Hand-over note after a visit to a builder of machine-tending cells.

They need a six-axis collaborative robot arm that works beside people without a fence. It loads wet parts, gets hosed down, and is taught by leading it by hand. It ships with a bought two-finger electric gripper.

**Targets**
- Payload 10 kg at the tool flange, its centre up to 100 mm in front of the flange. Reach 1,200 mm to the wrist. The gripper itself handles parts of up to 1 kg.
- Speeds from the base outward: 130, 130, 180, 180, 250 and 250°/s. Base, forearm roll and tool must each swing through more than a full turn.
- Repeatability ±0.1 mm.
- Arm sealed to IP67, gripper excepted. No cable or hose outside between base and wrist.
- Mass with gripper at most 75 kg. Base within a 300 mm square, its sockets included but not the plugs.
- Contact forces to ISO/TS 15066, robot safety to ISO 10218-1, with contact sensed on two independent channels. The arm must hold its load when power fails. People nearby must see when it runs in shared mode.

**Given interfaces**
- Table: four M12 bolts on a 190 mm square, two 8 mm dowels at (72, −98) and (−72, 98) mm from its centre, seen from above with the sockets toward −x.
- Tool: ISO 9409-1-50-4-M6.
- Our existing cabinet holds the servo amplifiers and safety boards: 200 V class, 1 kVA on average.
- The tool needs 24 V, signals and air at 5 bar.

**Business**
About 1,000 a year. It's a premium product: a leak or a stopped cell costs the customer more than the arm saves. We are a robot builder with a machine shop and hand assembly. There's no money for costly permanent moulds or dies, and anything that fails must be replaceable without scrapping a whole arm.

## Design

**What gravity asks**

The worst steady case is, within a few newton metres, the arm stretched level with the load 100 mm beyond the flange. I allow 13 kg for the upper arm, 9 for the elbow, 5.5 each for forearm and wrist, and 2 for the tool end. At the shoulder that gives (13 × 0.35 + 9 × 0.70 + 5.5 × 1.00 + 5.5 × 1.20 + 2 × 1.30 + 10 × 1.47) × 9.81 = 395 Nm. At the elbow it's (9 × 0.05 + 5.5 × 0.30 + 5.5 × 0.50 + 2 × 0.60 + 10 × 0.77) × 9.81 = 135 Nm.

I split the reach into 700 and 500 mm. Equal halves of 600 would add at least (10 + 2 + 5.5) × 0.1 × 9.81 = 17 Nm at the elbow, and every bit of that needs a heavier drive out on the arm.

**Where the drives go**

Motors beside the joints with belts would be cheap, but they make the joints bulky and add belts that stretch and wear. I choose hollow drives: encoder, brake, frameless motor, gear, bearing and torque sensor in one stack, with a plastic guide tube through the middle. The clear bores are 29, 20 and 14 mm.

One drive in each link would spread motor seats over every casting. Instead, shoulder, elbow and wrist housings carry two drives each. Base, upper arm, forearm and tool collar are passive and bolt to the torque sensors. One cover then opens onto two motors and their plugs.

The upper arm's tube runs 184 mm beside the forearm's axis, so the forearm can fold past it. With the wrist turned to the far side, about 184 − 53 − 66 = 65 mm remain between the tube and the cover at the forearm's end. That can still trap a hand, so the force limit has to protect it.

**Gear, motor and bearing**

±0.1 mm at 1,200 mm is 17 seconds of arc. A planetary gear with one minute of backlash already gives 0.35 mm. Strain wave gears have practically none, and they are hollow.

| Axis | Gear | Motor | Rated / peak at joint | Gravity |
|---|---|---|---|---|
| 1, 2 | size 40, 160:1 | 4.3 Nm | 470 / 840 Nm | axis 2: 395 Nm |
| 3 | size 32, 120:1 | 2.1 Nm | 170 / 450 Nm | 138 Nm at worst |
| 4 | size 25, 100:1 | 0.73 Nm | 47 / 107 Nm | about 42 Nm |
| 5, 6 | size 20, 100:1 | 0.73 Nm | 47 / 107 Nm | axis 5: about 30 Nm |

The ratings allow for drag and a gear efficiency of 0.77: (4.3 − 0.45) × 160 × 0.77 = 474 Nm. Axis 4 is the tightest, because the wrist sits 170 mm to its side and the load can stick out square to that. It keeps the small motor but gets the larger gear, since its crossed roller bearing carries the bending of the whole forearm.

Spring-applied brakes sit on the motor shafts. The smallest holds 1 × 101 = 101 Nm at the joint, about 2.4 times axis 4's load; the shoulder's holds 6.5 × 161 = 1,046 Nm.

**Feeling a touch**

Motor current comes free, but the drag of seals and bearings at the shoulder is 0.45 Nm × 160 = 72 Nm at the joint. That hides 60 N at the wrist, and it changes with temperature. So each gear's output goes through a steel torque sensor: a hub and a rim joined by eight thin, tall spokes. Gauges on two opposite spokes feed two channels, which need a regulator, converter and processor each. A diamond-grained shim between sensor and link raises friction from 0.15 to 0.5.

**Castings and turned parts**

Base, housings, arms and covers are A356 sand castings. Die casting needs the tools we can't pay for, and these hollow bodies need cores anyway. Housing and arm walls are mostly 5.5 mm, the base 7, the covers 3.5. The webs that bolt to the sensors range from 7 mm at the tool to 20 mm at axes 1, 2 and 5. Axis 5's is the forearm's, and a crack in it would drop wrist and load. At 12 mm it would see an estimated 51 MPa under axis 4's rated torque, and 51 × 107 / 47 = 116 MPa in a hard start or stop, against a fatigue strength of about 60. At 20 mm that falls to 116 × (12 / 20)² = 42 MPa. The extra 8 mm set the wrist further out, so the harness behind the web keeps its room under the cover. Gear rooms are machined to leave 1 mm round the gear.

Drive flanges and end shields are turned from 6061-T6, shafts and sensors from 42CrMo4. In the flange, the gear's pilot and the front bearing's seat open to the same side and are turned in one chucking, because together they centre the wave generator. Harness brackets are laser-cut and bent from 3 mm steel.

The forearm slides 100 mm over a 76 mm spigot on a turned cuff and is held by three rows of two radial M6 screws. One row draws the spigot against its socket; the others clamp it square to that. At 6 kN a screw and 72 mm between the screws of a row, the joint stays shut up to 6 × 72 = 430 Nm.

**Keeping water out**

Each joint gap is 1 mm. Behind it a lip seal sits in a face groove of the driven link and runs on a ground stainless ring. O-rings close the flanges. Covers and plates have closed-cell foam, squeezed from 2 to 1.3 mm when metal meets metal, so the screws can't crush it. The groove's inner wall is only 1 mm thick, and the cuff's outer one 1.5, so these edges need care on the bench.

**Wires that twist**

Base, forearm and tool turn ±210°, the elbow ±290°. Beyond one turn there's no place for a simple fixed stop, so the limits are monitored in software. Engraved ticks across each gap show the zeros.

The harness lies as loose, greased, fine-stranded wires in an open braid, tied near the joint's axis on both sides. The elbow is worst: 290° over 275 mm is 1,055° a metre. One jacketed cable of that size wouldn't bear it. The 3 mm air hose takes longer ways of its own, except at axis 4, where it twists inside the braid at 210 / 0.356 = 590° a metre.

Shoulder, elbow and wrist have a harness each. They meet in plug pairs behind the upper hub's and the forearm's covers, where the arm can be parted. Motor phases have a 500 V connector module to themselves; brakes, encoders, lamp and buttons share a screened one.

**Building and servicing it**

Each drive is built on the bench, then two go into a housing. The wave generator and brake hub are pressed on with an anvil behind the shaft, so no press force crosses a ball bearing. The arm grows upward from the base. Each link is bolted to its sensor through its own opening, then gets its bracket and board. The elbow harness goes in before the forearm covers the cuff. Covers come last, then leak test and calibration. A worn harness or drive comes out the same way.

**Check against the brief**

- Payload and reach: met for steady torque, at 84 % of rating on axis 2, 81 % on axis 3 (138 Nm, with the wrist's offset turned upright) and 89 % on axis 4; 700 + 500 = 1,200 mm.
- Gripper, 1 kg: met when held still. 4 Nm shared by two 55 mm links gives 36 N a pad, or 22 N of grip at a friction of 0.3, against 10 N. Moving it leaves 22 − 10 = 12 N, so the part would slip at 12 m/s² and the controller keeps it to 6; wet grip in a sudden stop must be tested, and parts that slip need shaped fingertips.
- Speeds: to be tested. 130°/s needs 3,490 rpm, 180°/s at the elbow 3,630 and 250°/s at the wrist 4,210, all above the motors' 3,000 rpm rating point.
- More than a turn: met, 420° on all three axes, where the arm doesn't meet itself or the table.
- Repeatability, and leading by hand with the three buttons on the collar: to be tested.
- IP67: to be tested, with a water jet too, since immersion doesn't prove hosing; the main connector has no IP67 rating named yet and needs one. Nothing outside between base and wrist: met.
- Mass: met on paper, at about 59 kg with the gripper against 75; it must still be weighed.
- Base: met, about 257 × 238 mm with sockets, within 300.
- Contact forces: missed at full speed. The outstretched wrist moves at 2.27 × 1.2 = 2.7 m/s and would hit a chest with about 2.7 × √(16 kg × 25,000 N/m) = 1,700 N, against 280 allowed, so in shared mode the controller holds every point of arm, tool and load to a monitored 0.4 m/s: 0.4 × √(16 kg × 25,000 N/m) = 253 N for a free body. A pinned chest or hand may take only 140 N, so a lower speed must be worked out wherever the arm can trap one, as at its fold. Measured contacts must confirm this cap or lower it; it costs cycle time. Both safety standards: to be tested. Two independent sensing channels: missed. They are separate from the gauges to the sensor board, but share one supply and one bus. Each needs its own, which puts more wires through every joint. Still to be worked out are the larger plug pairs, base socket and board connectors, and whether the thicker harness bears the twist in the 14 mm bores.
- Holding without power: met by the brakes' ratings, 1,046, 387 and 101 Nm against 395, 138 and 42 on axes 2 to 4. Shared-mode signal: a green lamp on the wrist, which hides it from anyone behind. An all-round lamp for above the cell, which the model leaves out, comes in the box and repeats it, wired to the same 24 V output in the cabinet; whether people see one of them in every pose is to be tested.
- Table and tool interfaces: met, with M12 holes 190 mm apart, both dowels as given and four M6 on a 50 mm circle. Tool supply: met for 24 V, at 1.5 A against the gripper's 0.6, and for signals, with four and a data pair. Air reaches the tool, but 5 bar there isn't shown: the hose's 2 mm bore suits only small air tools, and what is left of the 5 bar must be worked out once the buyer names the flow.
- 200 V class: met, all six motors are 200 V types. 1 kVA average: to be tested.
- Cost: not costed, nor are the hours for 6,000 hand-built drives a year. Tooling: met, with patterns, jigs and cutting knives. Replaceable drives and harnesses: met.

Two weak spots remain. The elbow's full peak would put an estimated 350 Nm on axis 4's bearing, against 258 allowed in running, so the controller limits the elbow's torque to 320 Nm: 350 × 320 / 450 = 249 Nm. That is only 4 % inside, on an estimate, so the 350 must be worked out first. The controller can't limit the elbow's brake, which closes at 3.2 × 121 = 387 Nm when the stop button is pressed or power fails. In motion that could bring 350 × 387 / 450 = 301 Nm, which is too much. Before release the elbow needs a brake that closes below 258 × 450 / 350 / 121 = 2.7 Nm, or axis 4 a larger bearing, and such stops must then be tested. And the harness's twist limits are scaled from wire diameter, so it counts as a wearing part until a life test says otherwise.

**Not yet an arm to stand beside**

The model that follows still has the shared sensing lines. They hold up its release, and so do the elbow's brake and the contact measurements that must confirm the speed cap.

design.py (build123d, millimetres) builds the pieces and their assembly, and ends with product, the parts list, where each made piece names the folder of its shop programs. Its other words: bodies: what moves as one, the first standing still; joins: how the copies of a body hold; joints: a tree, each at 0 in the pose drawn; loops: pins that close a linkage; couples: gears, screws, belts and cables; order: each copy with the way it comes from, and how far; show: about six seconds of the product at work; stands: false if it is held, hung or bolted down; mounted: what a wall, door or bench holds; part_of: the larger machine; yearly: how many are made in a year; spec: the ratings, loads, sizes and flows of such a product; drives: what moves each axis; tools: tool points with their payload; harnesses: wires and cables with their ends, holds and runs, cut to length. Part 1 of 4:

FILE: design.py
"""Six-axis collaborative arm, 10 kg, 1200 mm, sealed, with a two-finger gripper."""
import math
from collections import Counter, namedtuple
from dataclasses import dataclass, replace
from functools import cache

from build123d import *


# Axes
SHOULDER_HEIGHT, UPPER_ARM, FOREARM, WRIST_OFFSET, FLANGE_REACH = 275, 700, 500, 170, 170
BASE_TURN, TABLE = -24, 19  # the table's face lies this far above the tips of the anchor bolts
POSE = (-66, 17, 119, 13, 63, -13)
TRAVEL = (210, 180, 290, 210, 180, 210)
SPEED = (130, 130, 180, 180, 250, 250)

# Threads and screws. Cap screws are class 12.9 in zinc flake, the others stainless; earth screws have serrated washers, the rest thread locker.
PITCH = {2.5: 0.45, 3: 0.5, 4: 0.7, 5: 0.8, 6: 1, 8: 1.25, 12: 1.75}
CLEAR = {2.5: 2.9, 3: 3.4, 4: 4.5, 5: 5.5, 6: 6.6, 8: 9, 12: 14}
HEAD = {2.5: 4.5, 3: 5.5, 4: 7, 5: 8.5, 6: 10, 8: 13, 12: 18}
KEY = {2.5: 2, 3: 2.5, 4: 3, 5: 4, 6: 5, 8: 6, 12: 10}
DRILL_POINT = 140

# Fits, on the radius
PILOT_PLAY, MILLED_PLAY, BOND_GAP, PRESS = 0.025, 0.06, 0.03, 0.02
BEARING_FIT, BEARING_PLAY, GEAR_PLAY = 0.005, 0.005, 0.01  # these centre the wave generator within 0.03

# Every drive, along its axis from the housing's face toward the driven link
BLUE_RING, STEEL_RING, JOINT_GAP = 11, 5, 1
GEAR_SEAT = BLUE_RING + STEEL_RING
LINK_FACE = GEAR_SEAT + JOINT_GAP
LOBE_CORNER = 25
PILOT, MOTOR_FLOOR, BEARING_WIDTH, SEAL_WIDTH, SEAL_WALL = 4, 13, 7, 4, 3.5
SEAL_GRIP, GEAR_GAP = 0.3, 1  # squeeze on each flank of a joint seal; clearance round the gear in its machined room
TRACK_STEP = 0.1  # the gear seal's track lies so far under the wave generator's seat, so that the hub passes clear of it
SHIELD_RIM, SHIELD, ENCODER_LENGTH = 5, 11, 8
SPRING_FREE, SPRING_ROOM, SPRING_DRAWN = 3.8, 2, 2.3  # heights of the wave spring: free, fitted, and as drawn into its seat
SNAP_RING, SNAP_WIDTH, SNAP_RELIEF, SNAP_DEPTH, SNAP_LAND = 1.5, 2.3, 0.3, 0.6, 2  # plain snap ring for bores
SENSOR_BOSS, SENSOR_SKIRT, SPOKES, SPOKE_FLAT = 3, 3.5, 8, 6
GAUGE, GAUGE_THICKNESS, LEAD_HOLE, GEAR_RECESS = (5.6, 4), 0.5, 11, 2
SHIM, DOWEL_PRESS, WASHER, LOCK_WASHER, WASHER_PLATE = 0.15, 0.02, 1, 0.8, 2
HUB_WASHERS = {6: (3.2, 5.5, 1.6), 8: (4.2, 7.5, 1.6)}  # ISO 7092, 300 HV: radii and thickness
NOTCH_DEPTH, NOTCH_CORNER, RING_PLAY, TUBE_STEP, TUBE_WALL = 8, 3.5, 0.3, 0.3, 1.5
MOTOR_PLUGS = {"Micro-Fit 2x2": (7.2, 6), "Mini-Fit 2x2": (9.9, 9)}  # width and depth of the socket
CORD, GROOVE_WIDTH, GROOVE_DEPTH = 1.5, 2, 1.15  # O-ring 1.5, face seal
BRAKE_SOCKET_TURN, ENCODER_SOCKET_TURN = 30, -30


@dataclass(frozen=True)
class Drive:
    """One size of joint drive: radii and lengths."""
    name: str
    ring: float  # blue and steel ring
    lobe: float
    lobe_angle: float
    lobe_turn: float
    mark: float  # where the zero marks meet, in degrees
    bore: float  # seat in the housing
    o_ring: float
    lip: float  # joint seal
    gear_size: int  # hat-type strain wave gear with crossed roller bearing
    ratio: int
    gear: float
    gear_bolts: float
    gear_screw: float
    gear_pilot: float
    race: float
    spline: float
    spline_bolts: float
    mesh: float
    brim: float
    race_length: float
    spline_length: float
    stator: float  # frameless motor
    stator_length: float
    air_gap: float
    rotor_seat: float
    barrel: float
    shield_screw: float
    plug: str
    notch: float
    journal: float  # hollow shaft and its bearings
    bearing: float
    front: float
    shaft_end: float
    gear_seal: float
    shaft_bore: float
    tube: float
    brake: float
    brake_length: float
    brake_screw: float
    encoder: float
    sensor_rim: float  # torque sensor
    sensor_height: float
    hub: float
    hub_bolts: float
    hub_screw: float
    hub_count: int
    spoke: float
    web: float  # of the driven link
    leads: float
    board_shift: float
    tongue: float
    tongue_width: float
    seat_depth: float  # of the housing's flange
    dowel: float

    race_top = property(lambda s: GEAR_SEAT + s.brim + s.race_length)
    gear_top = property(lambda s: s.race_top + s.spline_length)
    web_seat = property(lambda s: s.gear_top + s.sensor_height)
    hub_top = property(lambda s: s.web_seat - SHIM)
    web_top = property(lambda s: s.web_seat + s.web)
    stator_back = property(lambda s: MOTOR_FLOOR - 1 - s.stator_length)
    barrel_end = property(lambda s: s.stator_back - 3)
    shield_back = property(lambda s: s.barrel_end - SHIELD)
    brake_back = property(lambda s: s.shield_back - s.brake_length)
    back = property(lambda s: s.brake_back - ENCODER_LENGTH)
    shaft_back = property(lambda s: s.back + 1.8)
    shield_bolts = property(lambda s: s.barrel - 5)
    brake_bolts = property(lambda s: s.brake - s.brake_screw - 1)
    boss = property(lambda s: s.tube + 2)
    gauge = property(lambda s: (s.hub + s.sensor_rim) / 2)
    window_corner = property(lambda s: (s.sensor_rim - s.hub - SPOKE_FLAT) / 2)
    gear_cover = property(lambda s: s.sensor_rim + 1)
    disc_bottom = property(lambda s: s.gear_top + SENSOR_SKIRT)
    disc_top = property(lambda s: s.web_seat - 1)
    shaft_top = property(lambda s: s.gear_top - GEAR_RECESS + 1 + SEAL_WIDTH)
    track = property(lambda s: s.shaft_end - TRACK_STEP)
    track_foot = property(lambda s: s.gear_top - GEAR_RECESS)
    shoulder = property(lambda s: s.journal + 1.5)
    front_top = property(lambda s: s.front + BEARING_WIDTH)
    journal_top = property(lambda s: s.front_top - 0.3)
    nose = property(lambda s: s.front_top + SNAP_RING + SNAP_LAND)
    room = property(lambda s: s.gear + GEAR_GAP)
    hub_washer = property(lambda s: HUB_WASHERS.get(s.hub_screw, (WASHER_PLATE,))[-1])


LARGE = Drive("large", ring=93, lobe=0, lobe_angle=0, lobe_turn=0, mark=-90, bore=71, o_ring=85.75, lip=87,
              gear_size=40, ratio=160, gear=85, gear_bolts=79, gear_screw=6, gear_pilot=70, race=71,
              spline=67.5, spline_bolts=61, mesh=51, brim=4, race_length=29, spline_length=18,
              stator=57.5, stator_length=34, air_gap=37, rotor_seat=29, barrel=68, shield_screw=4, plug="Mini-Fit 2x2", notch=14,
              journal=22.5, bearing=29, front=27, shaft_end=20, gear_seal=23.5, shaft_bore=17, tube=16,
              brake=42, brake_length=18, brake_screw=4, encoder=30,
              sensor_rim=54.5, sensor_height=18, hub=40, hub_bolts=32, hub_screw=8, hub_count=8, spoke=4,
              web=20, leads=47, board_shift=28, tongue=30, tongue_width=9, seat_depth=18, dowel=5)
MEDIUM = Drive("medium", ring=80, lobe=96, lobe_angle=30, lobe_turn=180, mark=-90, bore=59, o_ring=73.25, lip=73,
               gear_size=32, ratio=120, gear=71, gear_bolts=66, gear_screw=5, gear_pilot=57, race=58,
               spline=55, spline_bolts=50, mesh=41, brim=3.6, race_length=23.4, spline_length=15,
               stator=42.5, stator_length=31, air_gap=28, rotor_seat=22, barrel=53, shield_screw=4, plug="Micro-Fit 2x2", notch=11,
               journal=17.5, bearing=23.5, front=25, shaft_end=15, gear_seal=18.5, shaft_bore=12.5, tube=11.5,
               brake=36, brake_length=18, brake_screw=3, encoder=25,
               sensor_rim=44, sensor_height=15, hub=31.5, hub_bolts=25, hub_screw=6, hub_count=8, spoke=3.2,
               web=14, leads=38, board_shift=17, tongue=60, tongue_width=7.5, seat_depth=18, dowel=4)
SMALL = Drive("small", ring=62, lobe=70, lobe_angle=15, lobe_turn=0, mark=90, bore=37, o_ring=48.25, lip=47,
              gear_size=20, ratio=100, gear=45, gear_bolts=42, gear_screw=3, gear_pilot=36, race=37,
              spline=35, spline_bolts=31, mesh=25.5, brim=3, race_length=17.5, spline_length=8.5,
              stator=25, stator_length=25, air_gap=19, rotor_seat=15, barrel=36, shield_screw=3, plug="Micro-Fit 2x2", notch=11,
              journal=12.5, bearing=18.5, front=24, shaft_end=11, gear_seal=14, shaft_bore=9.25, tube=8.5,
              brake=26, brake_length=16, brake_screw=2.5, encoder=18,
              sensor_rim=27.2, sensor_height=13, hub=18, hub_bolts=14.5, hub_screw=4, hub_count=6, spoke=2.4,
              web=20, leads=25, board_shift=0, tongue=36, tongue_width=6, seat_depth=13, dowel=3)
ROLL = replace(SMALL, name="roll", o_ring=56.75, lip=57,  # axis 4: the small motor, with a gear whose bearing carries the forearm
               gear_size=25, gear=55, gear_bolts=51, gear_screw=4, gear_pilot=44, race=45.5,
               spline=43, spline_bolts=38.5, mesh=32, brim=3.3, race_length=20.7, spline_length=10, front=27,
               sensor_rim=34, sensor_height=19, hub=23.5, hub_bolts=18, hub_screw=6, hub_count=8, spoke=2,
               web=11, leads=25.4, tongue=20, seat_depth=15, dowel=4)
TOOL = replace(SMALL, name="tool", ring=53, lobe=0, web=7, tongue=20)  # axis 6: its rings lie inside the wrist housing
WAVE_SPRINGS = {LARGE: (4, 0.7, 140), MEDIUM: (4, 0.5, 100), SMALL: (3, 0.5, 70)}  # waves, thickness and newtons as fitted

# Round housings. Two drives lie along -x and -z; the cover's face leans from +z toward +x.
Dome = namedtuple("Dome", "ball cut lean height screw scoop pockets")
Housing = namedtuple("Housing", "dome side side_face side_turn foot foot_face foot_turn blend shift")
SHOULDER = Housing(Dome(109, 30, 45, 62, 4, 6, ((5, 50), (95, 140), (185, 230), (275, 320))), LARGE, 95, 0, LARGE, 100, 0, (70, 0),
                   (0, 0, 0))
ELBOW = Housing(Dome(96, 30, 45, 55, 4, 6, ((5, 50), (95, 140), (185, 230), (275, 320))), MEDIUM, 80, 0, ROLL, 99, 90, (30, 18),
                (4, 0, -6))
WRIST = Housing(Dome(81, 27, 29, 102, 4, 9.5, ((-58, 0, 58), (128,), (180,), (232,))), SMALL, 85, 0, TOOL, 59, 0, (12, 10), (-12, 0, 2))
WRIST_NECK, WRIST_SKIRT = 60, 54
WRIST_BAND, WRIST_SHOULDER, WRIST_BAND_EDGE = 14, 38, 8  # the band under the cover's seam, and the angle at which it falls in to the barrel
WRIST_BARREL, WRIST_WAIST = (63, -39), (59, -51)  # radius and height on each side of the step down to the neck
WRIST_COVER_ROWS = ((20, 71, -1), (42, 62, -4), (65, 52, -9), (85, 42, -13), (97, 33, -13), (102, 25, -11))  # height, radius, shift
WALL, COVER_WALL, COVER_LIP, RIM_DEPTH = 5.5, 3.5, 4, 12
GASKET_SHEET, GASKET = 2, 1.3  # closed-cell EPDM foam as cut, and squeezed 35 % when metal meets metal
GASKET_WIDTH, GASKET_PLAY = 4.5, 0.25
SPOTFACE, LEAD_IN, POCKET_SPREAD, POCKET_FLARE, POCKET_DRAFT, POCKET_CORNER = 0.5, 0.5, 2.5, 6, 2.5, 1.5
CORE_CORNER, ROOM_CORNER = 4, 3
SEAL_LAND = 8  # so far the outside of a hub is machined, true to the seal's groove
PAD = 1  # machined seats stand proud of the cast web

# Arms. A hub steps down from its ring to a barrel with a ball end, cut aslant for the cover.
Hub = namedtuple("Hub", "drive face mouth step barrel centre dome")
LOWER_HUB = Hub(LARGE, -SHOULDER.side_face, 93, 56, 75, 128, Dome(78, 21, -14, 55, 4, 6, ((30, 90), (150, 210), (270, 330))))
UPPER_HUB = Hub(MEDIUM, -ELBOW.side_face, 80, 49, 80, 113, Dome(71, 30, -15, 40, 3, 8, tuple((a,) for a in range(30, 360, 60))))
WRIST_HUB = Hub(SMALL, WRIST_OFFSET - WRIST.side_face, 61, 43, 64, 97,
                Dome(54, 22, -17, 30, 3, 6.5, tuple((a,) for a in range(0, 360, 60))))
LANDED_HUBS = (LOWER_HUB, UPPER_HUB)  # little wall stands outside their seals, so their mouths are machined outside too
TUBE_OFFSET, TUBE_LOWER, TUBE_UPPER, TUBE_BLEND, HUB_BLEND = -184, 57, 44, 12, 18
CUFF_END, CUFF_NOSE, FOREARM_ROOT, FOREARM_TIP, FOREARM_BLEND = 186, 52, 51, 33, 10
SPIGOT, SPIGOT_BORE, SPIGOT_LENGTH, CUFF_DOWEL, DOWEL_SLOT = 38, 31, 100, 44, (6, 4.04, 5.5)
SOCKET_DEPTH, CUFF_BRIDGE_BOLTS, CUFF_BRIDGE_TURN, CUFF_BRIDGE_WIDTH = 108, 34.2, -36, 7
CUFF_O_RING, SOCKET_LEAD_IN = 193, 1  # the radial seal on the spigot
MARK_CUTTER, MARK_DEPTH, MARK_LENGTH, LONG_MARK = 3, 0.8, 8, 14
CUFF_MARK_DEPTH = 0.6  # this tick lies on the thin wall outside the seal's groove
FOREARM_SCREWS, RECESS_FLOOR, RECESS_WIDTH = (202, 274), 42, 13
RECESS_TURNS = (235, 145, 325)  # in the order of tightening

# Base
FOOT, FOOT_HEIGHT, FOOT_CORNER, FOOT_DRAFT, BASE_BOLTS, BOLT_SEAT = 111, 20, 8, 2, 95, 1.5
NECK_SEAM, SKIRT_EDGE = 107, 6
# The skirt flares from the neck, and swells over the side plates: height, half length, half width, and fullness (2 is an ellipse)
SKIRT_ROWS = ((0, 130, 168, 2.3), (24, 125, 162, 2.3), (46, 118, 151, 2.3), (62, 110, 133, 2.25), (74, 104, 114, 2.18), (85, 99, 102, 2.06),
              (96, 95, 96, 2), (NECK_SEAM, LARGE.ring, LARGE.ring, 2))
BOX_FACE, BOX_HALF, BOX_HEIGHT, BOX_EDGE = -117, 75, 105, 14
SIDE_FACE, SIDE_PLATE, SIDE_CENTRE = 115, (96, 58), 37
NECK_SCREWS, NECK_SCREW_TURN, NECK_SLOT_FLOOR, NECK_SLOT = 114, 13, 89.5, (49, 7)
NECK_SPIGOT, NECK_SPIGOT_TOP, SET_SCREW = 84, 119, (4, 6)
BOLT_POCKET, POCKET_ROUND, POCKET_EDGE, EARTH_SCREW = (58, 76), 18, 9, (-76, 41)
BASE_WALL, BASE_FLOOR, HATCH, HATCH_PLATE, HATCH_DEPTH, BASE_DOWELS = 7, 18, 66, 80, 5.5, ((72, 98), (-72, -98))
BASE_VAULT = 82  # height of the room round the web
BOX_CENTRE, BOX_PLATE, BOX_WINDOW, SIDE_WINDOW = 53, (144, 96), (116, 74), (68, 32)
PLATE, BOX_PLATE_THICKNESS, PLATE_MARGIN, HATCH_BOLTS = 2, 5, 7, 75
MAIN_SOCKET, IO_SOCKET, SENSOR_SOCKET, AIR_INLET = (-15, -18), (48, -20), (-15, 28), (47, 20)  # on the connector plate
SOCKET_HEIGHT, SOCKET_FLANGE, INSERT_DEPTH, EARTH_BOSS = 24, 4, 10, 15
BATTERY, BATTERY_LENGTH, BATTERY_HEIGHT, BATTERY_SHIFT, CLIP_WIDTH, CLIP_WALL = 7.5, 30, 10, 10, 16, 1.2
MAIN_CUTOUT, MAIN_SCREWS, MAIN_FLANGE, MAIN_HOOD = (65, 35), (83, 32), (93, 43), (73, 43)  # heavy-duty connector, size 10 B
# Its Han-Modular frame has three places: two for the module of the motor phases, one for the screened module of all 5 and 24 V circuits
Module = namedtuple("Module", "first places poles volts amps mm2")
MODULES = {"power": Module(0, 2, 20, 500, 16, 4), "control": Module(2, 1, 27, 32, 4, 0.55)}
FRAME_PLACES, FRAME_DEPTH, FRAME_EARTH, MODULE_PITCH, MODULE_WIDTH, MODULE_GAP = 3, 6, -27, 14.7, 31, 1
LEVER_PEGS, LEVER_PEG, LEVER_SPAN, LEVER_SHEET, LEVER_REACH = (22, (-11, 13)), 2.5, 54, 2.5, 43  # pegs: along the hood, and from its seam

# Sensor board and harness brackets
BOARD_RADIUS, BOARD_EDGE, BOARD_HALF, BOARD_HOLE, BOARD_DRILL, BOARD_THICKNESS, SPACER = 30.5, -9.5, 25.5, (21, -14.5), 3.2, 1.6, 5
SENSOR_BUS = ("+5V", "GND", "TS_A", "TS_B", "TS_SCREEN")
SHEET, BEND, TONGUE_EAR, TONGUE_HEAD, TONGUE_OFFSET = 3, 6, 1.5, 4, 5.5  # for a pull of 100 N on the harness
TIE_BELOW, CUSHION, CUSHION_THICKNESS = 8, (8, 10), 1.5  # the tie from the tongue's tip, and the pad under the harness
BRIDGE_WIDTH, LUG, BOND_TURN = 10, 14, 155
# A bridge's tongues, for the side and the foot drive: arm, angle and length. All but the wrist's side one lie along the axes, so that the harness twists straight.
Bridge = namedtuple("Bridge", "bow stagger width side foot splice")
BRIDGES = {SHOULDER: Bridge(0, 8, 7, (16, 45, 21), (16, 45, 21), (0, 0, 44)),
           ELBOW: Bridge(0, 6, 7, (9, 45, 22), (24, 45, 20), (-6, 0, 40)),
           WRIST: Bridge(10, 6, 12, (7, 70, 33), (7, 61, 55), (2, 0, 68))}
STAY_PLACES = {LARGE: (48, 12), MEDIUM: (37, 12), SMALL: (23, 11)}  # of a stay's first screw on the web of a hub
STAY_HOLES, STAY_WIDTH, STAY_TIP, STAY_TONGUE = ((0, 0), (-7, 10)), 10, (54, -10), (20, 8)
UNION_PLACE, UNION_RADIUS, UNION_LENGTH, UNION_AXIS, UNION_FOOT = (22, 10), 4, 24, (0, -7.5, 6.5), 3  # from its screw
LAMP, RESUME, CROWN = (-15, -5), (-5, 15), 6  # on the wrist cover's flat crown
PANEL_DEPTH, PANEL_THREAD = 14, 16
TWO_POLES, SIX_POLES, TEN_POLES = (4.4, 4, 3), (5.4, 8.4, 4.5), (5.4, 12.4, 4.5)  # sockets for JST GH 2, DF11 2x3 and DF11 2x5

# Button collar
COLLAR_TOP, COLLAR, COLLAR_WAIST, COLLAR_END, COLLAR_EDGE, COLLAR_BORE = 58, 50, 96, 158, 4, 34
FLANGE_SEAT, FLANGE_DISC, FLANGE_FRONT, FLANGE_BOLTS = 155, 45, 162, 40.5
FLANGE_O_RING, ELBOW_SEAT, ELBOW_FLAT, ELBOW_CORNER = 36.75, 34.3, 8, 6
Port = namedtuple("Port", "turn z floor seat thread pitch")
TOOL_PORT, AIR_PORT, VENT_PORT = Port(70, 130, 47, 26, PANEL_THREAD, 1), Port(116, 129, 47.5, 22, 5, 0.8), Port(210, 107, 49, 14, 6, 1)
BUTTON_PORTS = [Port(180, 136, 47.5, 0, 12, 1), Port(245, 138, 47.5, 22, 12, 1), Port(290, 138, 47.5, 22, 12, 1)]  # the last two
FACET_START, FACET_WIDTH, FACET_CORNER, COLLAR_TURN = 104, 34, 12, 60
PLUG_HEIGHT, PLUG_LENGTH, ELBOW_STAND, AIR_BORE = 13, 22, 6, 2.5
ISO_SPIGOT, ISO_BORE, ISO_DEPTH, ISO_BOLTS = 31.5, 15.75, 6, 25  # ISO 9409-1-50-4-M6

# Gripper, from the tool flange's face
GRIPPER_TURN, CHANGER, CHANGER_FRONT, CHANGER_LUG, LUG_TURN = 42, 35.5, 8, 55, 200
LUG_GLAND_LENGTH, LUG_GLAND_LEAN = 12, 25
GRIPPER_START, GRIPPER_HALF, GRIPPER_BULGE, GRIPPER_END, GRIPPER_THICKNESS = 22, 27, 33, 118, 36
GRIPPER_SCREWS, GRIPPER_SLOT = ((19, 31), (10, 91), (10, 112)), (7, 2.5)
YOKE, YOKE_PLATE, YOKE_CHEEK, YOKE_END = 38, 18, 13, 48
TILT_AXIS, TILT_BOSS, TILT_GAP, TILT_PIN = 36, 10, 3, 3  # where the body hangs between the cheeks of its yoke
OUTER_PIVOT, INNER_PIVOT, FINGER_LINK, FINGER_ANGLE, FINGER_TRAVEL = (17, 93), (7.5, 111), 55, 19, (3.5, 85)
FINGER_THICKNESS, FINGER_BAR, FINGER_PIN, FINGER_TONGUE, FINGER_GUARD, FINGER_PLAY = 9, 7, 1.5, 4, 1.5, 0.2
FINGER_PAD, PAD_PLACE, PAD_WALL = (11, 13, 22), (-20, 23), 3  # thickness, width and length; its gripping face's root, from the knuckle
SECTOR_TEETH, SECTOR_FLANK = 34, ((-1.5, 1), (-0.6, 0.88), (0, 0.72), (0.9, 0.33))  # module 1: height over the pitch circle, half thickness


# Shared features

Holes = namedtuple("Holes", "face spots d depth kind pitch", defaults=("through", None))  # kind: through, blind, seat, tap, tap through, ream


class Screws(namedtuple("Screws", "face spots d length clamp standard", defaults=("ISO4762",))):
    """A set of screws: the face under their heads, and the length that they clamp."""

    def clear(self, frame=Location()):
        return Holes(frame * self.face, self.spots, CLEAR[self.d], self.clamp)

    def threads(self, frame=Location(), through=0):
        depth = through or round(self.length - self.clamp + 1.6 * PITCH[self.d], 1)
        return Holes(frame * self.face * above(-self.clamp), self.spots, self.d, depth, "tap through" if through else "tap")


def polar(r, angle):
    return r * math.cos(math.radians(angle)), r * math.sin(math.radians(angle))


def circle_of(r, count, start=0):
    return [polar(r, start + k * 360 / count) for k in range(count)]


def corners(w, h):
    return [(x * w / 2, y * h / 2) for x, y in ((1, 1), (-1, 1), (-1, -1), (1, -1))]


def above(z):
    """A face that looks up."""
    return Pos(0, 0, z)


def below(z):
    """A face that looks down."""
    return Pos(0, 0, z) * Rot(180, 0, 0)


def outward(r, angle, z):
    """A face that looks away from the z axis; its y runs along that axis."""
    return Plane((*polar(r, angle), z), x_dir=(*polar(1, angle + 90), 0), z_dir=(*polar(1, angle), 0)).location


def traced(outline):
    """A turned outline as (radius, z, radius of the arc that ends there). A third number at a corner chamfers it or, if negative, rounds it."""
    path = []
    for before, here, after in zip(outline[-1:] + outline[:-1], outline, outline[1:] + outline[:1]):
        if len(here) == 2:
            path.append((*here, 0))
            continue
        corner = Vector(here[:2])
        back, on = ((Vector(other[:2]) - corner).normalized() for other in (before, after))
        leg = here[2] if here[2] > 0 else -here[2] / math.tan(math.radians(back.get_angle(on) / 2))
        start, end = corner + back * leg, corner + on * leg
        path += [(start.X, start.Y, 0), (end.X, end.Y, math.copysign(min(here[2], 0), back.cross(on).Z))]
    return path


def enclosed(path, plane):
    with BuildSketch(plane) as section:
        with BuildLine():
            for start, end in zip(path[-1:] + path[:-1], path):
                if end[2]:
                    RadiusArc(start[:2], end[:2], end[2])
                else:
                    Line(start[:2], end[:2])
        make_face()
    return section.sketch


def profile(outline, plane):
    return enclosed(traced(outline), plane)


def turned(outline, mode=Mode.ADD, at=Location()):
    """Revolves an outline of (radius, z) about the z axis of at."""
    plane = Plane(at)
    return revolve(profile(outline, Plane(plane.origin, x_dir=plane.x_dir, z_dir=-plane.y_dir)), Axis(plane.origin, plane.z_dir), mode=mode)


def ring(inner, outer, z0, z1, mode=Mode.ADD, at=Location()):
    return turned([(inner, z0), (outer, z0), (outer, z1), (inner, z1)], mode, at)


def block(face, width, height, corner, depth, mode=Mode.ADD, taper=0):
    """A rounded rectangle, extruded from a face."""
    with BuildSketch(Plane(face)) as outline:
        RectangleRounded(width, height, corner)
    return extrude(outline.sketch, depth, mode=mode, taper=taper)


def lead_in(face, radius, size=LEAD_IN):
    """Chamfers the mouth of a bore in this face."""
    turned([(0, 0), (radius + size, 0), (radius - 1, -size - 1), (0, -size - 1)], Mode.SUBTRACT, face)


def o_ring_groove(face, radius):
    ring(radius - GROOVE_WIDTH / 2, radius + GROOVE_WIDTH / 2, -GROOVE_DEPTH, 0, Mode.SUBTRACT, face)


def seal_groove(s, frame):
    ring(s.lip, s.lip + SEAL_WALL, LINK_FACE, LINK_FACE + SEAL_WIDTH, Mode.SUBTRACT, frame)


def dowel_holes(face, spots, d, pressed):
    return Holes(face, spots, d - DOWEL_PRESS * pressed, d + 1.5, "ream")


def zero_mark(s, face, radius, length, frame=Location(), depth=MARK_DEPTH):
    """A half-round tick, engraved from the edge of a joint's gap. At the axis's zero it lines up with its partner across the gap;
    one motor turn parts them by 3.6 or more. frame is the drive's at that zero."""
    return Holes(frame * Rot(0, 0, s.mark) * face, [(radius + MARK_CUTTER / 2 - depth, 0)], MARK_CUTTER, length, "seat")


def ring_marks(s, thickness):
    return [zero_mark(s, above(thickness), s.ring, thickness)] * (s is not TOOL)


def pitch_of(holes):
    return holes.pitch or PITCH[holes.d]


def drilled(holes):
    """Diameter and full depth of the drill that opens these holes."""
    if holes.kind.startswith("tap"):
        return round(holes.d - pitch_of(holes), 2), holes.depth + 2 * pitch_of(holes) * (holes.kind == "tap")
    return (round(holes.d - 0.2, 1), holes.depth + 1) if holes.kind == "ream" else (holes.d, holes.depth)


def drill(*sets):
    """Cuts sets of holes into the piece that is being built."""
    for holes in sets:
        core, deep = drilled(holes)
        floor = [(0, -holes.depth)]
        if holes.kind in ("tap", "ream", "blind"):
            floor = [(core / 2, -holes.depth), (core / 2, -deep)] * (holes.kind != "blind")
            floor += [(0, -deep - core / 2 / math.tan(math.radians(DRILL_POINT / 2)))]
        cutter = turned([(0, 0), (holes.d / 2, 0), (holes.d / 2, -holes.depth), *floor], Mode.PRIVATE)
        add([holes.face * Pos(*spot) * cutter for spot in holes.spots], mode=Mode.SUBTRACT)


def lobe_outline(s):
    """Half of a lobed ring's edge, from the tip of the lobe back to the round: (end point, arc radius or 0)."""
    centre = s.lobe - LOBE_CORNER
    flank = s.lobe_angle + math.degrees(math.acos((s.ring - LOBE_CORNER) / centre))
    shoulder = tuple(a + b for a, b in zip(polar(centre, s.lobe_angle), polar(LOBE_CORNER, flank)))
    return [(polar(s.lobe, s.lobe_angle), s.lobe), (shoulder, LOBE_CORNER), (polar(s.ring, flank), 0)]


def ring_sketch(s, face):
    """The outline that a drive's rings share with the neck of its housing."""
    with BuildSketch(Plane(face * Rot(0, 0, s.lobe_turn))) as outline:
        if s.lobe:
            tip, shoulder, root = (end for end, _ in lobe_outline(s))
            twin = lambda p: (p[0], -p[1])
            with BuildLine():
                RadiusArc(twin(tip), tip, -s.lobe)
                RadiusArc(tip, shoulder, -LOBE_CORNER)
                Line(shoulder, root)
                ThreePointArc(root, (-s.ring, 0), twin(root))
                Line(twin(root), twin(shoulder))
                RadiusArc(twin(shoulder), twin(tip), -LOBE_CORNER)
            make_face()
        else:
            Circle(s.ring)
    return outline.sketch


def rim_radius(dome):
    return math.sqrt(dome.ball ** 2 - dome.cut ** 2)


def opening(dome):
    return rim_radius(dome) - 2 * dome.screw - 5


def screw_radius(dome):
    return rim_radius(dome) - dome.screw - 2


def foot_width(dome):
    return dome.screw + 2.5


def cover_spots(dome):
    return [polar(screw_radius(dome), angle) for pocket in dome.pockets for angle in pocket]


def cover_face(dome):
    """The gasket's face, from the centre of the ball."""
    return Rot(0, dome.lean, 0) * Pos(0, 0, dome.cut)


def housing_cover_face(h):
    return Pos(*h.shift) * cover_face(h.dome)


def side_seat(h):
    return Plane((-h.side_face, 0, 0), x_dir=(0, 0, 1), z_dir=(-1, 0, 0)).location * Rot(0, 0, h.side_turn)


def foot_seat(h):
    return below(-h.foot_face) * Rot(0, 0, h.foot_turn)


def hub_frame(hub):
    """The drive's frame in its arm, with x toward the arm's tube."""
    height, toward = {LOWER_HUB: (0, 1), UPPER_HUB: (UPPER_ARM, -1), WRIST_HUB: (FOREARM, -1)}[hub]
    return Plane((hub.face, 0, height), x_dir=(0, 0, toward), z_dir=(-1, 0, 0)).location


def hub_cover_face(hub):
    return hub_frame(hub) * Pos(0, 0, hub.centre) * cover_face(hub.dome)


HUB_MARKS = {hub: zero_mark(hub.drive, below(LINK_FACE), hub.mouth, length, hub_frame(hub))
             for hub, length in ((LOWER_HUB, LONG_MARK), (UPPER_HUB, LONG_MARK), (WRIST_HUB, MARK_LENGTH))}
NECK_MARK = zero_mark(LARGE, below(LINK_FACE), LARGE.ring, LONG_MARK, above(SHOULDER_HEIGHT) * Rot(0, 0, 90) * foot_seat(SHOULDER))
CUFF_MARK = zero_mark(ROLL, below(LINK_FACE), ROLL.ring, MARK_LENGTH, below(0) * foot_seat(ELBOW), CUFF_MARK_DEPTH)
SKIRT_MARK = zero_mark(TOOL, above(GEAR_SEAT), WRIST_NECK, MARK_LENGTH, foot_seat(WRIST))
COLLAR_MARK = zero_mark(TOOL, below(LINK_FACE), COLLAR_TOP, MARK_LENGTH, below(0) * foot_seat(WRIST))


# Outer bodies

def creases(part):
    """The hollow edges, where two bodies run into each other."""
    sides = {}
    for face in part.faces():
        for edge in face.edges():
            sides.setdefault(edge, []).append(face.normal_at(edge @ 0.5))
    return [edge for edge, n in sides.items() if len(n) == 2 and n[0].get_angle(n[1]) > 2 and part.is_inside(edge @ 0.5 + (n[0] - n[1]).normalized() * 0.3)]


def cut_at(*faces):
    """Takes away all that lies in front of these faces."""
    for face in faces:
        split(bisect_by=Plane(face), keep=Keep.BOTTOM)


def ball(h, wall=0):
    with Locations(Pos(*h.shift) * Rot(0, -90, 0) * Rot(90, 0, 0)):
        Sphere(h.dome.ball - wall)


def shoulder_bend(radius):
    """The quarter bend that joins the shoulder's two necks."""
    bend = SHOULDER.side_face
    with BuildSketch(Plane(side_seat(SHOULDER) * Rot(0, 0, 180))) as section:
        Circle(radius)
    revolve(section.sketch, Axis((-bend, 0, -bend), (0, 1, 0)), 90)


def wrist_head(wall=0):
    """The band under the wrist's cover and the shoulder below it; with a wall, the room inside."""
    lean = math.radians(WRIST_SHOULDER)
    band, knee, core = rim_radius(WRIST.dome) - wall, wall * math.tan(lean / 2) - WRIST_BAND, WRIST.foot.bore
    floor = knee - (band - core) / math.tan(lean)
    top = [(band + (-RIM_DEPTH - knee) * math.tan(lean), -RIM_DEPTH, -CORE_CORNER)] if wall else [(band, knee, -WRIST_BAND_EDGE), (band, band)]
    turned([(0, floor), (core, floor), *top, (0, top[-1][1])], at=housing_cover_face(WRIST) * Rot(0, 0, 180))


def wrist_barrel():
    """Round the last axis: it steps down to a waist, and flares again to its rim."""
    rim, top = -WRIST.foot_face - GEAR_SEAT, WRIST_BARREL[0]
    turned([(0, rim), (WRIST_NECK, rim), (*WRIST_WAIST, -HUB_BLEND), (*WRIST_BARREL, -HUB_BLEND), (top, top), (0, top)], at=Rot(0, 0, 180))


@cache
def housing_body(h):
    with BuildPart() as body:
        if h is SHOULDER:
            ball(h)
            cut_at(side_seat(h) * above(-WALL), foot_seat(h) * above(-2 * WALL))
            shoulder_bend(h.side.ring)
            ring(0, h.foot.ring, -h.foot_face, -h.side_face, at=Rot(0, 0, 180))
            fillet(creases(body.part), h.blend[0])
        else:
            if h is WRIST:
                wrist_head()
                wrist_barrel()
            else:
                ball(h)
                extrude(ring_sketch(h.foot, foot_seat(h) * above(WALL - h.foot_face)), 2 * h.foot_face)
            fillet(creases(body.part), h.blend[0])
            extrude(ring_sketch(h.side, side_seat(h) * above(WALL - h.side_face)), 2 * h.side_face)
            fillet(creases(body.part), h.blend[1])
            cut_at(side_seat(h), foot_seat(h) * above(GEAR_SEAT * (h is WRIST)))
        cut_at(housing_cover_face(h))
    return body.part


def hub_body(hub, wall=0, start=LINK_FACE):
    """Adds a hub; with a wall, the room behind its web."""
    barrel, plane = hub.dome.ball - wall, Plane(hub_frame(hub) * Rot(0, 0, 180))
    with BuildSketch(Plane(plane.origin, x_dir=plane.x_dir, z_dir=-plane.y_dir)) as section:
        with BuildLine():
            if wall:
                FilletPolyline((0, start), (barrel, start), (barrel, hub.centre), radius=3)
            else:
                Polyline((0, start), (hub.mouth, start))
                FilletPolyline((hub.mouth, start), (hub.mouth, hub.step), (barrel, hub.barrel), (barrel, hub.centre), radius=HUB_BLEND)
            CenterArc((0, hub.centre), barrel, 0, 90)
            Line((0, hub.centre + barrel), (0, start))
        make_face()
    revolve(section.sketch, Axis(plane.origin, plane.z_dir))


def upper_tube(wall=0):
    turned([(0, 0), (TUBE_LOWER - wall, 0), (TUBE_UPPER - wall, UPPER_ARM), (0, UPPER_ARM)], at=Pos(TUBE_OFFSET, 0, 0) * Rot(0, 0, 180))


def forearm_tube(wall=0):
    turned([(0, CUFF_END), (FOREARM_ROOT - wall, CUFF_END), (FOREARM_TIP - wall, FOREARM), (0, FOREARM)])


@cache
def upper_arm_body():
    with BuildPart() as body:
        upper_tube()
        hub_body(LOWER_HUB)
        hub_body(UPPER_HUB)
        fillet(creases(body.part), TUBE_BLEND)
        for hub in (LOWER_HUB, UPPER_HUB):
            ring(0, hub.dome.ball + 1, 0, hub.dome.ball, Mode.SUBTRACT, hub_cover_face(hub))
    return body.part


@cache
def forearm_body():
    with BuildPart() as body:
        forearm_tube()
        hub_body(WRIST_HUB)
        fillet(creases(body.part), FOREARM_BLEND)
        ring(0, WRIST_HUB.dome.ball + 1, 0, WRIST_HUB.dome.ball, Mode.SUBTRACT, hub_cover_face(WRIST_HUB))
    return body.part


@cache
def cover_body(dome, wall=0):
    """A cover, standing on its gasket; with a wall, the room inside."""
    rim, height = rim_radius(dome) - 1.4 * wall, dome.height - (CROWN if wall and dome is WRIST.dome else wall)
    with BuildPart() as body:
        if dome is WRIST.dome:
            for z, radius, shift in ((0, rim + wall, 0), *WRIST_COVER_ROWS):
                with BuildSketch(Plane((shift, 0, z * height / dome.height))):
                    Circle(radius - wall)
            loft()
        else:
            with BuildSketch(Plane.XZ):
                with BuildLine():
                    Polyline((0, height), (0, 0), (rim, 0))
                    TangentArc((0, height), (rim, 0), tangent=(1, 0))
                make_face()
            revolve()
    return body.part


def skirt_section(z, length, width, fullness):
    ways = circle_of(1, 24, 180)
    radii = [(abs(x / length) ** fullness + abs(y / width) ** fullness) ** (-1 / fullness) for x, y in ways]
    points = [Vector(r * x, r * y, z) for r, (x, y) in zip(radii, ways)]
    return Face(Wire(Edge.make_spline(points, periodic=True, parameters=list(range(len(points) + 1)))))


def base_skirt(wall=0):
    """Trimmed to the sides of the foot, with an arched pocket for the anchor bolt at each corner; with a wall, the room inside."""
    (x, y), front, side = (size - wall for size in BOLT_POCKET), FOOT - wall, FOOT - wall if wall else SIDE_FACE + 3
    quarter = [(front, y, -POCKET_EDGE), (x, y, -POCKET_ROUND - wall), (x, side, -POCKET_EDGE)]
    half = quarter + [(-u, v, r) for u, v, r in quarter[::-1]]
    with BuildPart() as skirt:
        loft([skirt_section(z - wall / 2, length - wall, width - wall, fullness) for z, length, width, fullness in SKIRT_ROWS])
        extrude(profile(half + [(-u, -v, r) for u, v, r in half], Plane.XY), NECK_SEAM + 1, taper=FOOT_DRAFT, mode=Mode.INTERSECT)
        flare = skirt.faces().sort_by_distance((FOOT, 0, SKIRT_ROWS[-2][0]))[0]
        fillet(flare.edges().filter_by(lambda edge: edge.bounding_box().max.Z < NECK_SEAM - BASE_WALL), SKIRT_EDGE)
        cut_at(*SIDE_SEATS)
    return skirt.part


@cache
def base_body():
    with BuildPart() as body:
        block(above(0), 2 * FOOT, 2 * FOOT, FOOT_CORNER, FOOT_HEIGHT, taper=FOOT_DRAFT)
        fillet(body.edges().group_by(Axis.Z)[-1], 2)
        add(base_skirt())
        with BuildSketch(Plane.YZ.offset(BOX_FACE)) as face:
            Trapezoid(2 * BOX_HALF + 4, BOX_HEIGHT, 88.5, align=(Align.CENTER, Align.MIN))
            fillet(face.vertices().group_by(Axis.Y)[-1], BOX_EDGE)
        extrude(amount=-BOX_FACE - 40)
    return body.part


# Screws of a drive

def gear_bolts(s):
    return Screws(above(s.race_top), circle_of(s.gear_bolts, 12, 15), s.gear_screw, {6: 60, 5: 55, 4: 50, 3: 45}[s.gear_screw], s.race_top)


def gear_keepers(s):
    """Hold the gear on its flange until the drive is bolted into its housing."""
    return Screws(above(s.race_top), circle_of(s.gear_bolts, 2, 90), s.gear_screw, {6: 45, 5: 40, 4: 35, 3: 35}[s.gear_screw],
                  s.race_top - BLUE_RING)


def shield_screws(s):
    return Screws(below(s.barrel_end - SHIELD_RIM), circle_of(s.shield_bolts, 4, 45), s.shield_screw, 12, SHIELD_RIM)


def brake_screws(s):
    return Screws(below(s.brake_back), circle_of(s.brake_bolts, 3, 60), s.brake_screw, {18: 25, 16: 20}[s.brake_length], s.brake_length)


def encoder_screws(s):
    return Screws(below(s.brake_back - 3), circle_of(s.brake_bolts, 2, 90), 2.5, 8, 3)


def rim_screws(s):
    seat = s.disc_top - s.gear_screw - 0.5
    return Screws(above(seat), circle_of(s.spline_bolts, 2 * SPOKES, 90 / SPOKES), s.gear_screw, {6: 40, 5: 35, 4: 30, 3: 25}[s.gear_screw],
                  seat - s.race_top)


def hub_screws(s):
    return Screws(above(s.web_top + s.hub_washer), circle_of(s.hub_bolts, s.hub_count, 90 + 180 / s.hub_count), s.hub_screw,
                  {8: 35, 6: 25, 4: 16 if s is TOOL else 30}[s.hub_screw], s.hub_washer + s.web + SHIM)


def bracket_seat(s):
    """Where the harness bracket and the sensor board stand: on the link's web, or on the mouth of the deep cuff."""
    return CUFF_END + SPIGOT_LENGTH - ELBOW.foot_face if s is ROLL else s.web_top


def board_screws(s):
    stack = SPACER + BOARD_THICKNESS
    return Screws(above(bracket_seat(s) + SHEET + stack), [(side * BOARD_HOLE[0], BOARD_HOLE[1] - s.board_shift) for side in (1, -1)], 3,
                  *((10, stack) if s is ROLL else (14, stack + SHEET)))


def flange_dowel(s, face, pressed=False):
    return dowel_holes(face, [(s.gear_bolts, 0)], s.dowel, pressed)


def hub_dowel(s, face, pressed=False):
    return dowel_holes(Pos(0, s.hub_bolts) * face, [(0, 0)], s.dowel, pressed)


def motor_socket(s):
    return Pos(s.barrel - 1.7 - MOTOR_PLUGS[s.plug][0] / 2, 0, 0) * below(s.barrel_end - SHIELD_RIM)


def brake_socket(s):
    return Rot(0, 0, BRAKE_SOCKET_TURN) * Pos(s.brake - 4, 0, 0) * below(s.brake_back - 4)


def encoder_socket(s):
    return Rot(0, 0, ENCODER_SOCKET_TURN) * Pos(s.encoder + 3.5, 0, 0) * below(s.back)


# Made pieces of a drive

def drive_flange_outline(s):
    """The gear's pilot and the front bearing's seat open to the same side, and are turned in one chucking."""
    seal, edge, pilot = s.shoulder + SEAL_WALL, s.lobe + 0.5 if s.lobe else s.ring, GEAR_SEAT + s.brim - 1
    stator, nest, throat = s.stator + BOND_GAP, s.bearing + BEARING_PLAY, s.shoulder + 2.5
    return [(nest, s.nose, 0.3), (s.bearing + 4, s.nose, 0.5), (s.bearing + 4, pilot), (s.gear_pilot - GEAR_PLAY, pilot, 0.3),
            (s.gear_pilot - GEAR_PLAY, BLUE_RING), (edge, BLUE_RING), (edge, 0), (s.bore - MILLED_PLAY, 0),
            (s.bore - MILLED_PLAY, -PILOT, 0.5), (s.barrel, -PILOT), (s.barrel, s.barrel_end, 0.5), (stator, s.barrel_end, 0.5),
            (stator, MOTOR_FLOOR - 1), (s.stator - 2, MOTOR_FLOOR - 1), (s.stator - 2, MOTOR_FLOOR), (seal, MOTOR_FLOOR, 0.5),
            (seal, MOTOR_FLOOR + SEAL_WIDTH), (throat, MOTOR_FLOOR + SEAL_WIDTH), (throat, s.front), (nest, s.front)]


def drive_flange_holes(s):
    """From the gear's side, and from the motor's."""
    return ([Holes(above(BLUE_RING), gear_bolts(s).spots, CLEAR[s.gear_screw], BLUE_RING), gear_keepers(s).threads(through=BLUE_RING)],
            [shield_screws(s).threads(), flange_dowel(s, below(0), pressed=True)])


def make_drive_flange(s):
    """The blue ring: motor housing, front bearing seat and adapter for the gear in one."""
    with BuildPart() as flange:
        turned(drive_flange_outline(s))
        if s.lobe:
            extrude(ring_sketch(s, above(0)), s.race_top, both=True, mode=Mode.INTERSECT)
        for face in (below(0), above(BLUE_RING)):
            o_ring_groove(face, s.o_ring)
        ring(0, s.bearing + SNAP_DEPTH, s.front_top - SNAP_RELIEF, s.front_top + SNAP_RING, Mode.SUBTRACT)
        with Locations((s.shield_bolts, 0, s.barrel_end)):
            Box(2 * s.notch, s.notch, 2 * NOTCH_DEPTH, mode=Mode.SUBTRACT)  # for the stator's terminal block
        drill(*sum(drive_flange_holes(s), []), *ring_marks(s, BLUE_RING))
    return flange.part


def seal_ring_holes(s):
    return Holes(above(STEEL_RING), gear_bolts(s).spots + gear_keepers(s).spots, CLEAR[s.gear_screw], STEEL_RING)


def make_seal_ring(s):
    """The bright ring on which the joint's lip seal runs."""
    with BuildPart() as plate:
        extrude(ring_sketch(s, above(0)), STEEL_RING)
        ring(0, s.gear_pilot + RING_PLAY, 0, STEEL_RING, Mode.SUBTRACT)
        drill(seal_ring_holes(s), *ring_marks(s, STEEL_RING))
    return plate.part


def end_shield_outline(s):
    face, back, seat = s.barrel_end, s.shield_back, s.barrel_end - BEARING_WIDTH - SPRING_ROOM
    pilot, nest = s.stator + BOND_GAP - GEAR_PLAY, s.brake + 2 * PILOT_PLAY
    return [(s.stator - 2.5, face + 2), (pilot, face + 2, 0.5), (pilot, face), (s.barrel, face), (s.barrel, face - SHIELD_RIM, 0.5),
            (s.brake + 1.6, face - SHIELD_RIM), (s.brake + 1.6, back - 1.5), (nest, back - 1.5, 0.3), (nest, back), (s.journal + 3, back),
            (s.journal + 3, seat), (s.bearing + BEARING_PLAY, seat), (s.bearing + BEARING_PLAY, face, 0.5), (s.stator - 2.5, face)]


def make_end_shield(s):
    with BuildPart() as shield:
        turned(end_shield_outline(s))
        block(Pos(s.stator - 3.5 + s.notch, 0, 0), 2 * s.notch, s.notch, NOTCH_CORNER, s.back, Mode.SUBTRACT)
        drill(shield_screws(s).clear(), brake_screws(s).threads())
    return shield.part

def rotor_shaft_outline(s, stock=0):
    track, end, journal = s.track + stock, s.shaft_end + stock, s.journal + BEARING_FIT + stock
    collar, seat, edge = MOTOR_FLOOR - 2, s.rotor_seat - BOND_GAP, 0.5 + stock
    return [(s.shaft_bore, s.shaft_top, 0.3), (track, s.shaft_top, edge), (track, s.track_foot + LEAD_IN), (end, s.track_foot),
            (end, s.journal_top), (journal, s.journal_top, edge), (journal, s.front), (s.shoulder + stock, s.front, edge),
            (s.shoulder + stock, collar), (s.rotor_seat + 1.5, collar), (s.rotor_seat + 1.5, collar - 2), (seat, collar - 2),
            (seat, s.stator_back + 2, 0.3), (s.shoulder, s.stator_back + 2), (s.shoulder, s.barrel_end), (journal, s.barrel_end),
            (journal, s.shield_back, edge), (end, s.shield_back), (end, s.shaft_back, edge), (s.shaft_bore, s.shaft_back, 0.3)]


def make_rotor_shaft(s):
    with BuildPart() as shaft:
        turned(rotor_shaft_outline(s))
    return shaft.part


def gear_cover_outline(s):
    edge, floor = s.gear_cover + GEAR_PLAY, s.gear_top - GEAR_RECESS
    return [(s.shaft_end + 1, floor), (edge, floor, 0.3), (edge, s.disc_bottom - 0.2, 0.3), (edge - 2, s.disc_bottom - 0.2),
            (edge - 2, s.shaft_top), (s.gear_seal, s.shaft_top, 0.4), (s.gear_seal, floor + 1), (s.shaft_end + 1, floor + 1)]


def make_gear_cover(s):
    """Pressed into the circular spline: it carries the shaft seal, keeps the grease off the gauges and centres the torque sensor."""
    with BuildPart() as cover:
        turned(gear_cover_outline(s))
    return cover.part


def torque_sensor_outline(s):
    bore, boss, nest, edge = s.tube - TUBE_STEP - 2 * PRESS, s.boss - PILOT_PLAY, s.gear_cover + GEAR_PLAY + PILOT_PLAY, s.spline + 1
    return [(bore, s.web_seat + SENSOR_BOSS), (boss, s.web_seat + SENSOR_BOSS, 0.5), (boss, s.hub_top), (s.hub - 0.2, s.hub_top, 0.3),
            (s.hub - 0.2, s.disc_top), (edge, s.disc_top, 0.3), (edge, s.gear_top), (nest, s.gear_top, 0.3), (nest, s.disc_bottom),
            (bore, s.disc_bottom)]


def sensor_window(s, inset=0):
    """The window between the first two spokes, inset further in, anticlockwise: (x, y, radius of the arc that ends there)."""
    corner, side, pitch = s.window_corner, s.spoke / 2 + s.window_corner, 360 / SPOKES
    near, far = (math.degrees(math.asin(side / r)) for r in (s.hub + corner, s.sensor_rim - corner))
    root, tip = (Vector(side / math.tan(math.radians(angle)), s.spoke / 2 + inset) for angle in (near, far))
    twin = lambda p: tuple(Vector(p.X, -p.Y).rotate(Axis.Z, pitch))[:2]
    hub, rim, arc = s.hub + inset, s.sensor_rim - inset, inset - corner
    return [(tip.X, tip.Y, 0), (*polar(rim, far), arc), (*polar(rim, pitch - far), -rim), (*twin(tip), arc), (*twin(root), 0),
            (*polar(hub, pitch - near), arc), (*polar(hub, near), hub), (root.X, root.Y, arc)]


def gauge_faces(s):
    """Half way up both flanks of two opposite spokes, where tilt and thrust strain nothing: channels A and B of the first, then of the second."""
    return [Rot(0, 0, turn) * Pos(s.gauge, 0) * outward(s.spoke / 2, flank, (s.disc_bottom + s.disc_top) / 2)
            for turn in (0, 180) for flank in (90, 270)]


def torque_sensor_holes(s):
    rim = rim_screws(s)
    seat = rim.face.position.Z
    return [Holes(above(s.disc_top), rim.spots, HEAD[rim.d] + 0.5, s.disc_top - seat, "seat"), rim.clear()._replace(depth=seat - s.gear_top),
            hub_screws(s).threads(through=s.hub_top - s.disc_bottom), hub_dowel(s, above(s.hub_top), pressed=True)]


def make_torque_sensor(s):
    """Rim and hub joined by thin, tall spokes, which give to torque and are stiff against tilt."""
    with BuildPart() as sensor:
        turned(torque_sensor_outline(s))
        window = enclosed(sensor_window(s), Plane.XY)
        with BuildSketch(Plane.XY.offset(s.disc_top)):
            with PolarLocations(0, SPOKES):
                add(window)
        extrude(amount=s.gear_top - s.disc_top, mode=Mode.SUBTRACT)
        drill(*torque_sensor_holes(s))
    return sensor.part


def guide_tube_outline(s):
    bore, top = s.tube - TUBE_WALL, s.web_seat + SENSOR_BOSS + 3
    return [(bore, top, 0.4), (s.tube - 0.5, top), (s.tube, top - 2), (s.tube, s.back - 2, 0.2), (bore, s.back - 2, -1)]


def guide_tube_seat(s):
    """Radius and ends of the groove that snaps into the torque sensor."""
    return s.tube - TUBE_STEP, s.disc_bottom, s.web_seat + SENSOR_BOSS + 0.2


def make_guide_tube(s):
    seat, *ends = guide_tube_seat(s)
    with BuildPart() as tube:
        turned(guide_tube_outline(s))
        ring(seat, s.tube + 1, *ends, Mode.SUBTRACT)
    return tube.part


Tongue = namedtuple("Tongue", "root angle length width")  # root: under the sheet where the bend starts, with y along the tongue


def link_tongue(s):
    return Tongue(Pos(0, -TONGUE_OFFSET - BEND - SHEET), 90, s.tongue - BEND - SHEET, s.tongue_width)


def tongue_face(t):
    """The outer face of a tongue, where its bend ends."""
    return t.root * above(BEND + SHEET) * Rot(t.angle, 0, 0) * above(-BEND - SHEET)


def tongue_sketch(length, width):
    """A head keeps the cable tie on."""
    with BuildSketch() as outline:
        Rectangle(width, length - 1, align=(Align.CENTER, Align.MIN))
        with Locations((0, length - TONGUE_HEAD / 2)):
            RectangleRounded(width + 2 * TONGUE_EAR, TONGUE_HEAD, 1)
    return outline.sketch


def tongue(t):
    """Bends a tongue up from a sheet."""
    with BuildSketch(Plane(t.root * Rot(90, 0, 0))) as section:
        Rectangle(t.width, SHEET, align=(Align.CENTER, Align.MIN))
    revolve(section.sketch, Axis((t.root * above(BEND + SHEET)).position, Plane(t.root).x_dir), t.angle)
    extrude(tongue_face(t) * tongue_sketch(t.length, t.width), SHEET)


def board_sketch(hole=BOARD_DRILL):
    """The outline that the sensor board shares with the bracket under it."""
    with BuildSketch() as outline:
        Circle(BOARD_RADIUS)
        with Locations((0, BOARD_EDGE)):
            Rectangle(2 * BOARD_HALF, BOARD_RADIUS, align=(Align.CENTER, Align.MAX), mode=Mode.INTERSECT)
        fillet(outline.vertices(), 1)
        with Locations(*board_screws(SMALL).spots):
            Circle(hole / 2, mode=Mode.SUBTRACT)
    return outline.sketch


def bracket_foot(s):
    heads = s.hub_bolts + s.hub_screw + 0.5  # clear of the hub screws and their washers
    with BuildSketch() as foot:
        add(Pos(0, -s.board_shift) * board_sketch(CLEAR[3]))
        Circle(heads, mode=Mode.SUBTRACT)
        with Locations((0, -TONGUE_OFFSET - BEND - SHEET)):
            Rectangle(s.tongue_width, heads - TONGUE_OFFSET - BEND, align=(Align.CENTER, Align.MAX))
    return foot.sketch


def make_harness_bracket(s):
    with BuildPart() as bracket:
        extrude(bracket_foot(s), SHEET)
        tongue(link_tongue(s))
    return bracket.part


STAY_SCREWS, UNION_SCREW = Screws(above(SHEET), STAY_HOLES, 4, 10, SHEET), Screws(above(SHEET + UNION_FOOT), [UNION_PLACE], 3, 6, UNION_FOOT)
STAY_ROOT = Pos(*STAY_TIP) * Rot(0, 0, -90) * Pos(0, -STAY_TONGUE[0])


def stay_seat(s):
    return Pos(*STAY_PLACES[s], s.web_top)


def make_harness_stay(tapped=True):
    """Reaches from the web of a hub into the arm's tube. It holds the harness clear of the cored wall, and carries an air union."""
    (x, y), (length, width), (first, second) = STAY_TIP, STAY_TONGUE, map(Vector, STAY_HOLES)
    edge, root, (u, v) = STAY_WIDTH / 2, x - length, UNION_PLACE
    with BuildPart() as stay:
        with BuildSketch():
            SlotCenterPoint((first + second) / 2, first, STAY_WIDTH)
            add(profile([(0, -edge), (u - 2 * edge, -edge, -5), (u, y - width / 2, -5), (root, y - width / 2), (root, y + width / 2),
                         (u + edge, v + edge, -4), (second.X, v + edge), (second.X, second.Y)], Plane.XY))
            add(STAY_ROOT * tongue_sketch(length, width))
        extrude(amount=SHEET)
        drill(STAY_SCREWS.clear(), *[UNION_SCREW.threads(through=SHEET)] * tapped)
    return stay.part


def make_washer_plate():
    """Spreads the load of the small hubs' six screws on the aluminium web; it is open where the harness bracket passes."""
    with BuildPart() as plate:
        ring(SMALL.boss, 2 * SMALL.hub_bolts - SMALL.boss, 0, WASHER_PLATE)
        with Locations((0, -SMALL.hub_bolts)):
            Box(SMALL.tongue_width + 0.6, SMALL.hub_bolts, 3 * WASHER_PLATE, mode=Mode.SUBTRACT)
        drill(hub_screws(SMALL).clear(above(-SMALL.web_top)))
    return plate.part


def make_sensor_board():
    with BuildPart() as board:
        extrude(board_sketch(), BOARD_THICKNESS)
    return board.part


# Bought parts of a drive

def make_round(outline):
    with BuildPart() as part:
        turned(outline)
    return part.part


def make_sleeve(inner, outer, z0, z1):
    return make_round([(inner, z0, 0.3), (outer, z0, 0.3), (outer, z1, 0.3), (inner, z1, 0.3)])


def make_washer(inner, outer, thickness):
    return make_round([(inner, 0), (outer, 0), (outer, thickness), (inner, thickness)])


def make_stator(s):
    front, back = MOTOR_FLOOR - 1, s.stator_back
    with BuildPart() as stator:
        turned([(s.air_gap + 1.5, front), (s.stator, front, 0.5), (s.stator, back), (s.air_gap + 1.5, back), (s.air_gap, back + 3),
                (s.air_gap, front - 3)])
        length = s.barrel - s.stator + 2
        block(Pos(s.barrel - 0.5 - length / 2, 0, back + 4), length, s.notch - 1, 2.5, s.barrel_end - SHIELD_RIM - back - 4)
        width, depth = MOTOR_PLUGS[s.plug]
        block(motor_socket(s), width, width, 0.3, -depth, Mode.SUBTRACT)
    return stator.part


def make_rotor(s):
    return make_sleeve(s.rotor_seat, s.air_gap - 0.5, s.stator_back + 3, MOTOR_FLOOR - 4)


def ball_track(r):
    """Where the two rings of a ball bearing meet"""
    return [(r, 0), (r, 2), (r + 1.5, 2.5), (r + 1.5, BEARING_WIDTH - 2.5), (r, BEARING_WIDTH - 2), (r, BEARING_WIDTH)]


def make_bearing_inner(s):
    return make_round([(s.journal, BEARING_WIDTH, 0.3), (s.journal, 0, 0.3), *ball_track(s.journal + 1.9)])


def make_bearing_outer(s):
    return make_round([(s.bearing, BEARING_WIDTH, 0.3), (s.bearing, 0, 0.3), *ball_track(s.journal + 1.95)])


def make_preload_spring(s):
    """A wave spring. Bearing widths, their play and the turned lengths take 0.5 of its 1.8 of travel at most."""
    waves, thickness, _ = WAVE_SPRINGS[s]
    swing, turns = (SPRING_DRAWN - thickness) / 2, range(0, 360, 5)
    with BuildPart() as spring:
        with BuildLine():
            edges = [Spline(*((*polar(r, turn), polar(swing, waves * turn)[0] - swing) for turn in turns), periodic=True)
                     for r in (s.journal + 3.2, s.bearing - 0.3)]
        add(Solid.extrude(Face.make_surface_from_curves(*edges), (0, 0, -thickness)))
    return spring.part


def make_snap_ring(s):
    """Locks the front bearing in its seat, against the wave generator's thrust. It is chosen by thickness, and leaves 0.05 of float at most."""
    outer = s.bearing + SNAP_DEPTH
    with BuildPart() as clip:
        ring(outer - SNAP_WIDTH, outer, 0, SNAP_RING)
        with Locations((outer, 0)):
            Box(outer, outer / 3, 3 * SNAP_RING, mode=Mode.SUBTRACT)
    return clip.part


def make_friction_shim(s):
    """Its diamond grains raise the friction between torque sensor and link from 0.15 to 0.5."""
    with BuildPart() as shim:
        ring(s.boss + RING_PLAY, s.hub - 0.5, s.hub_top, s.web_seat)
        drill(hub_screws(s).clear(), Holes(above(s.web_seat), [(0, s.hub_bolts)], CLEAR[s.dowel], SHIM))
    return shim.part


def make_shaft_seal(shaft, seat):
    outer = seat + 0.05
    return make_round([(outer, 0), (outer, SEAL_WIDTH), (outer - 1, SEAL_WIDTH), (outer - 1, 1), (shaft + 1.6, 1), (shaft + 0.9, 3.2),
                       (shaft - 0.15, 2.8), (shaft + 0.8, 0)])


def make_joint_seal(s):
    """A bead on each flank is squeezed by the groove's walls, 15 % in all, so that the grip doesn't depend on the ring's diameter."""
    inner, outer, top = s.lip, s.lip + SEAL_WALL, LINK_FACE + SEAL_WIDTH
    return make_round([(inner + 0.3, top), (outer - 0.3, top), (outer + SEAL_GRIP, top - 1.4), (outer + SEAL_GRIP, top - 1.9),
                       (outer - 0.3, LINK_FACE + 1.3), (inner + 1.4, LINK_FACE + 1.3), (inner + 3, GEAR_SEAT - 0.55),
                       (inner + 2, GEAR_SEAT - 0.55), (inner + 0.3, LINK_FACE + 1), (inner - SEAL_GRIP, top - 1.9),
                       (inner - SEAL_GRIP, top - 1.4)])


def make_o_ring(radius):
    with BuildPart() as cord:
        Torus(radius, CORD / 2)
    return cord.part


def socket_for(face, size):
    width, length, depth = size
    block(face, width, length, 0.2, -depth, Mode.SUBTRACT)
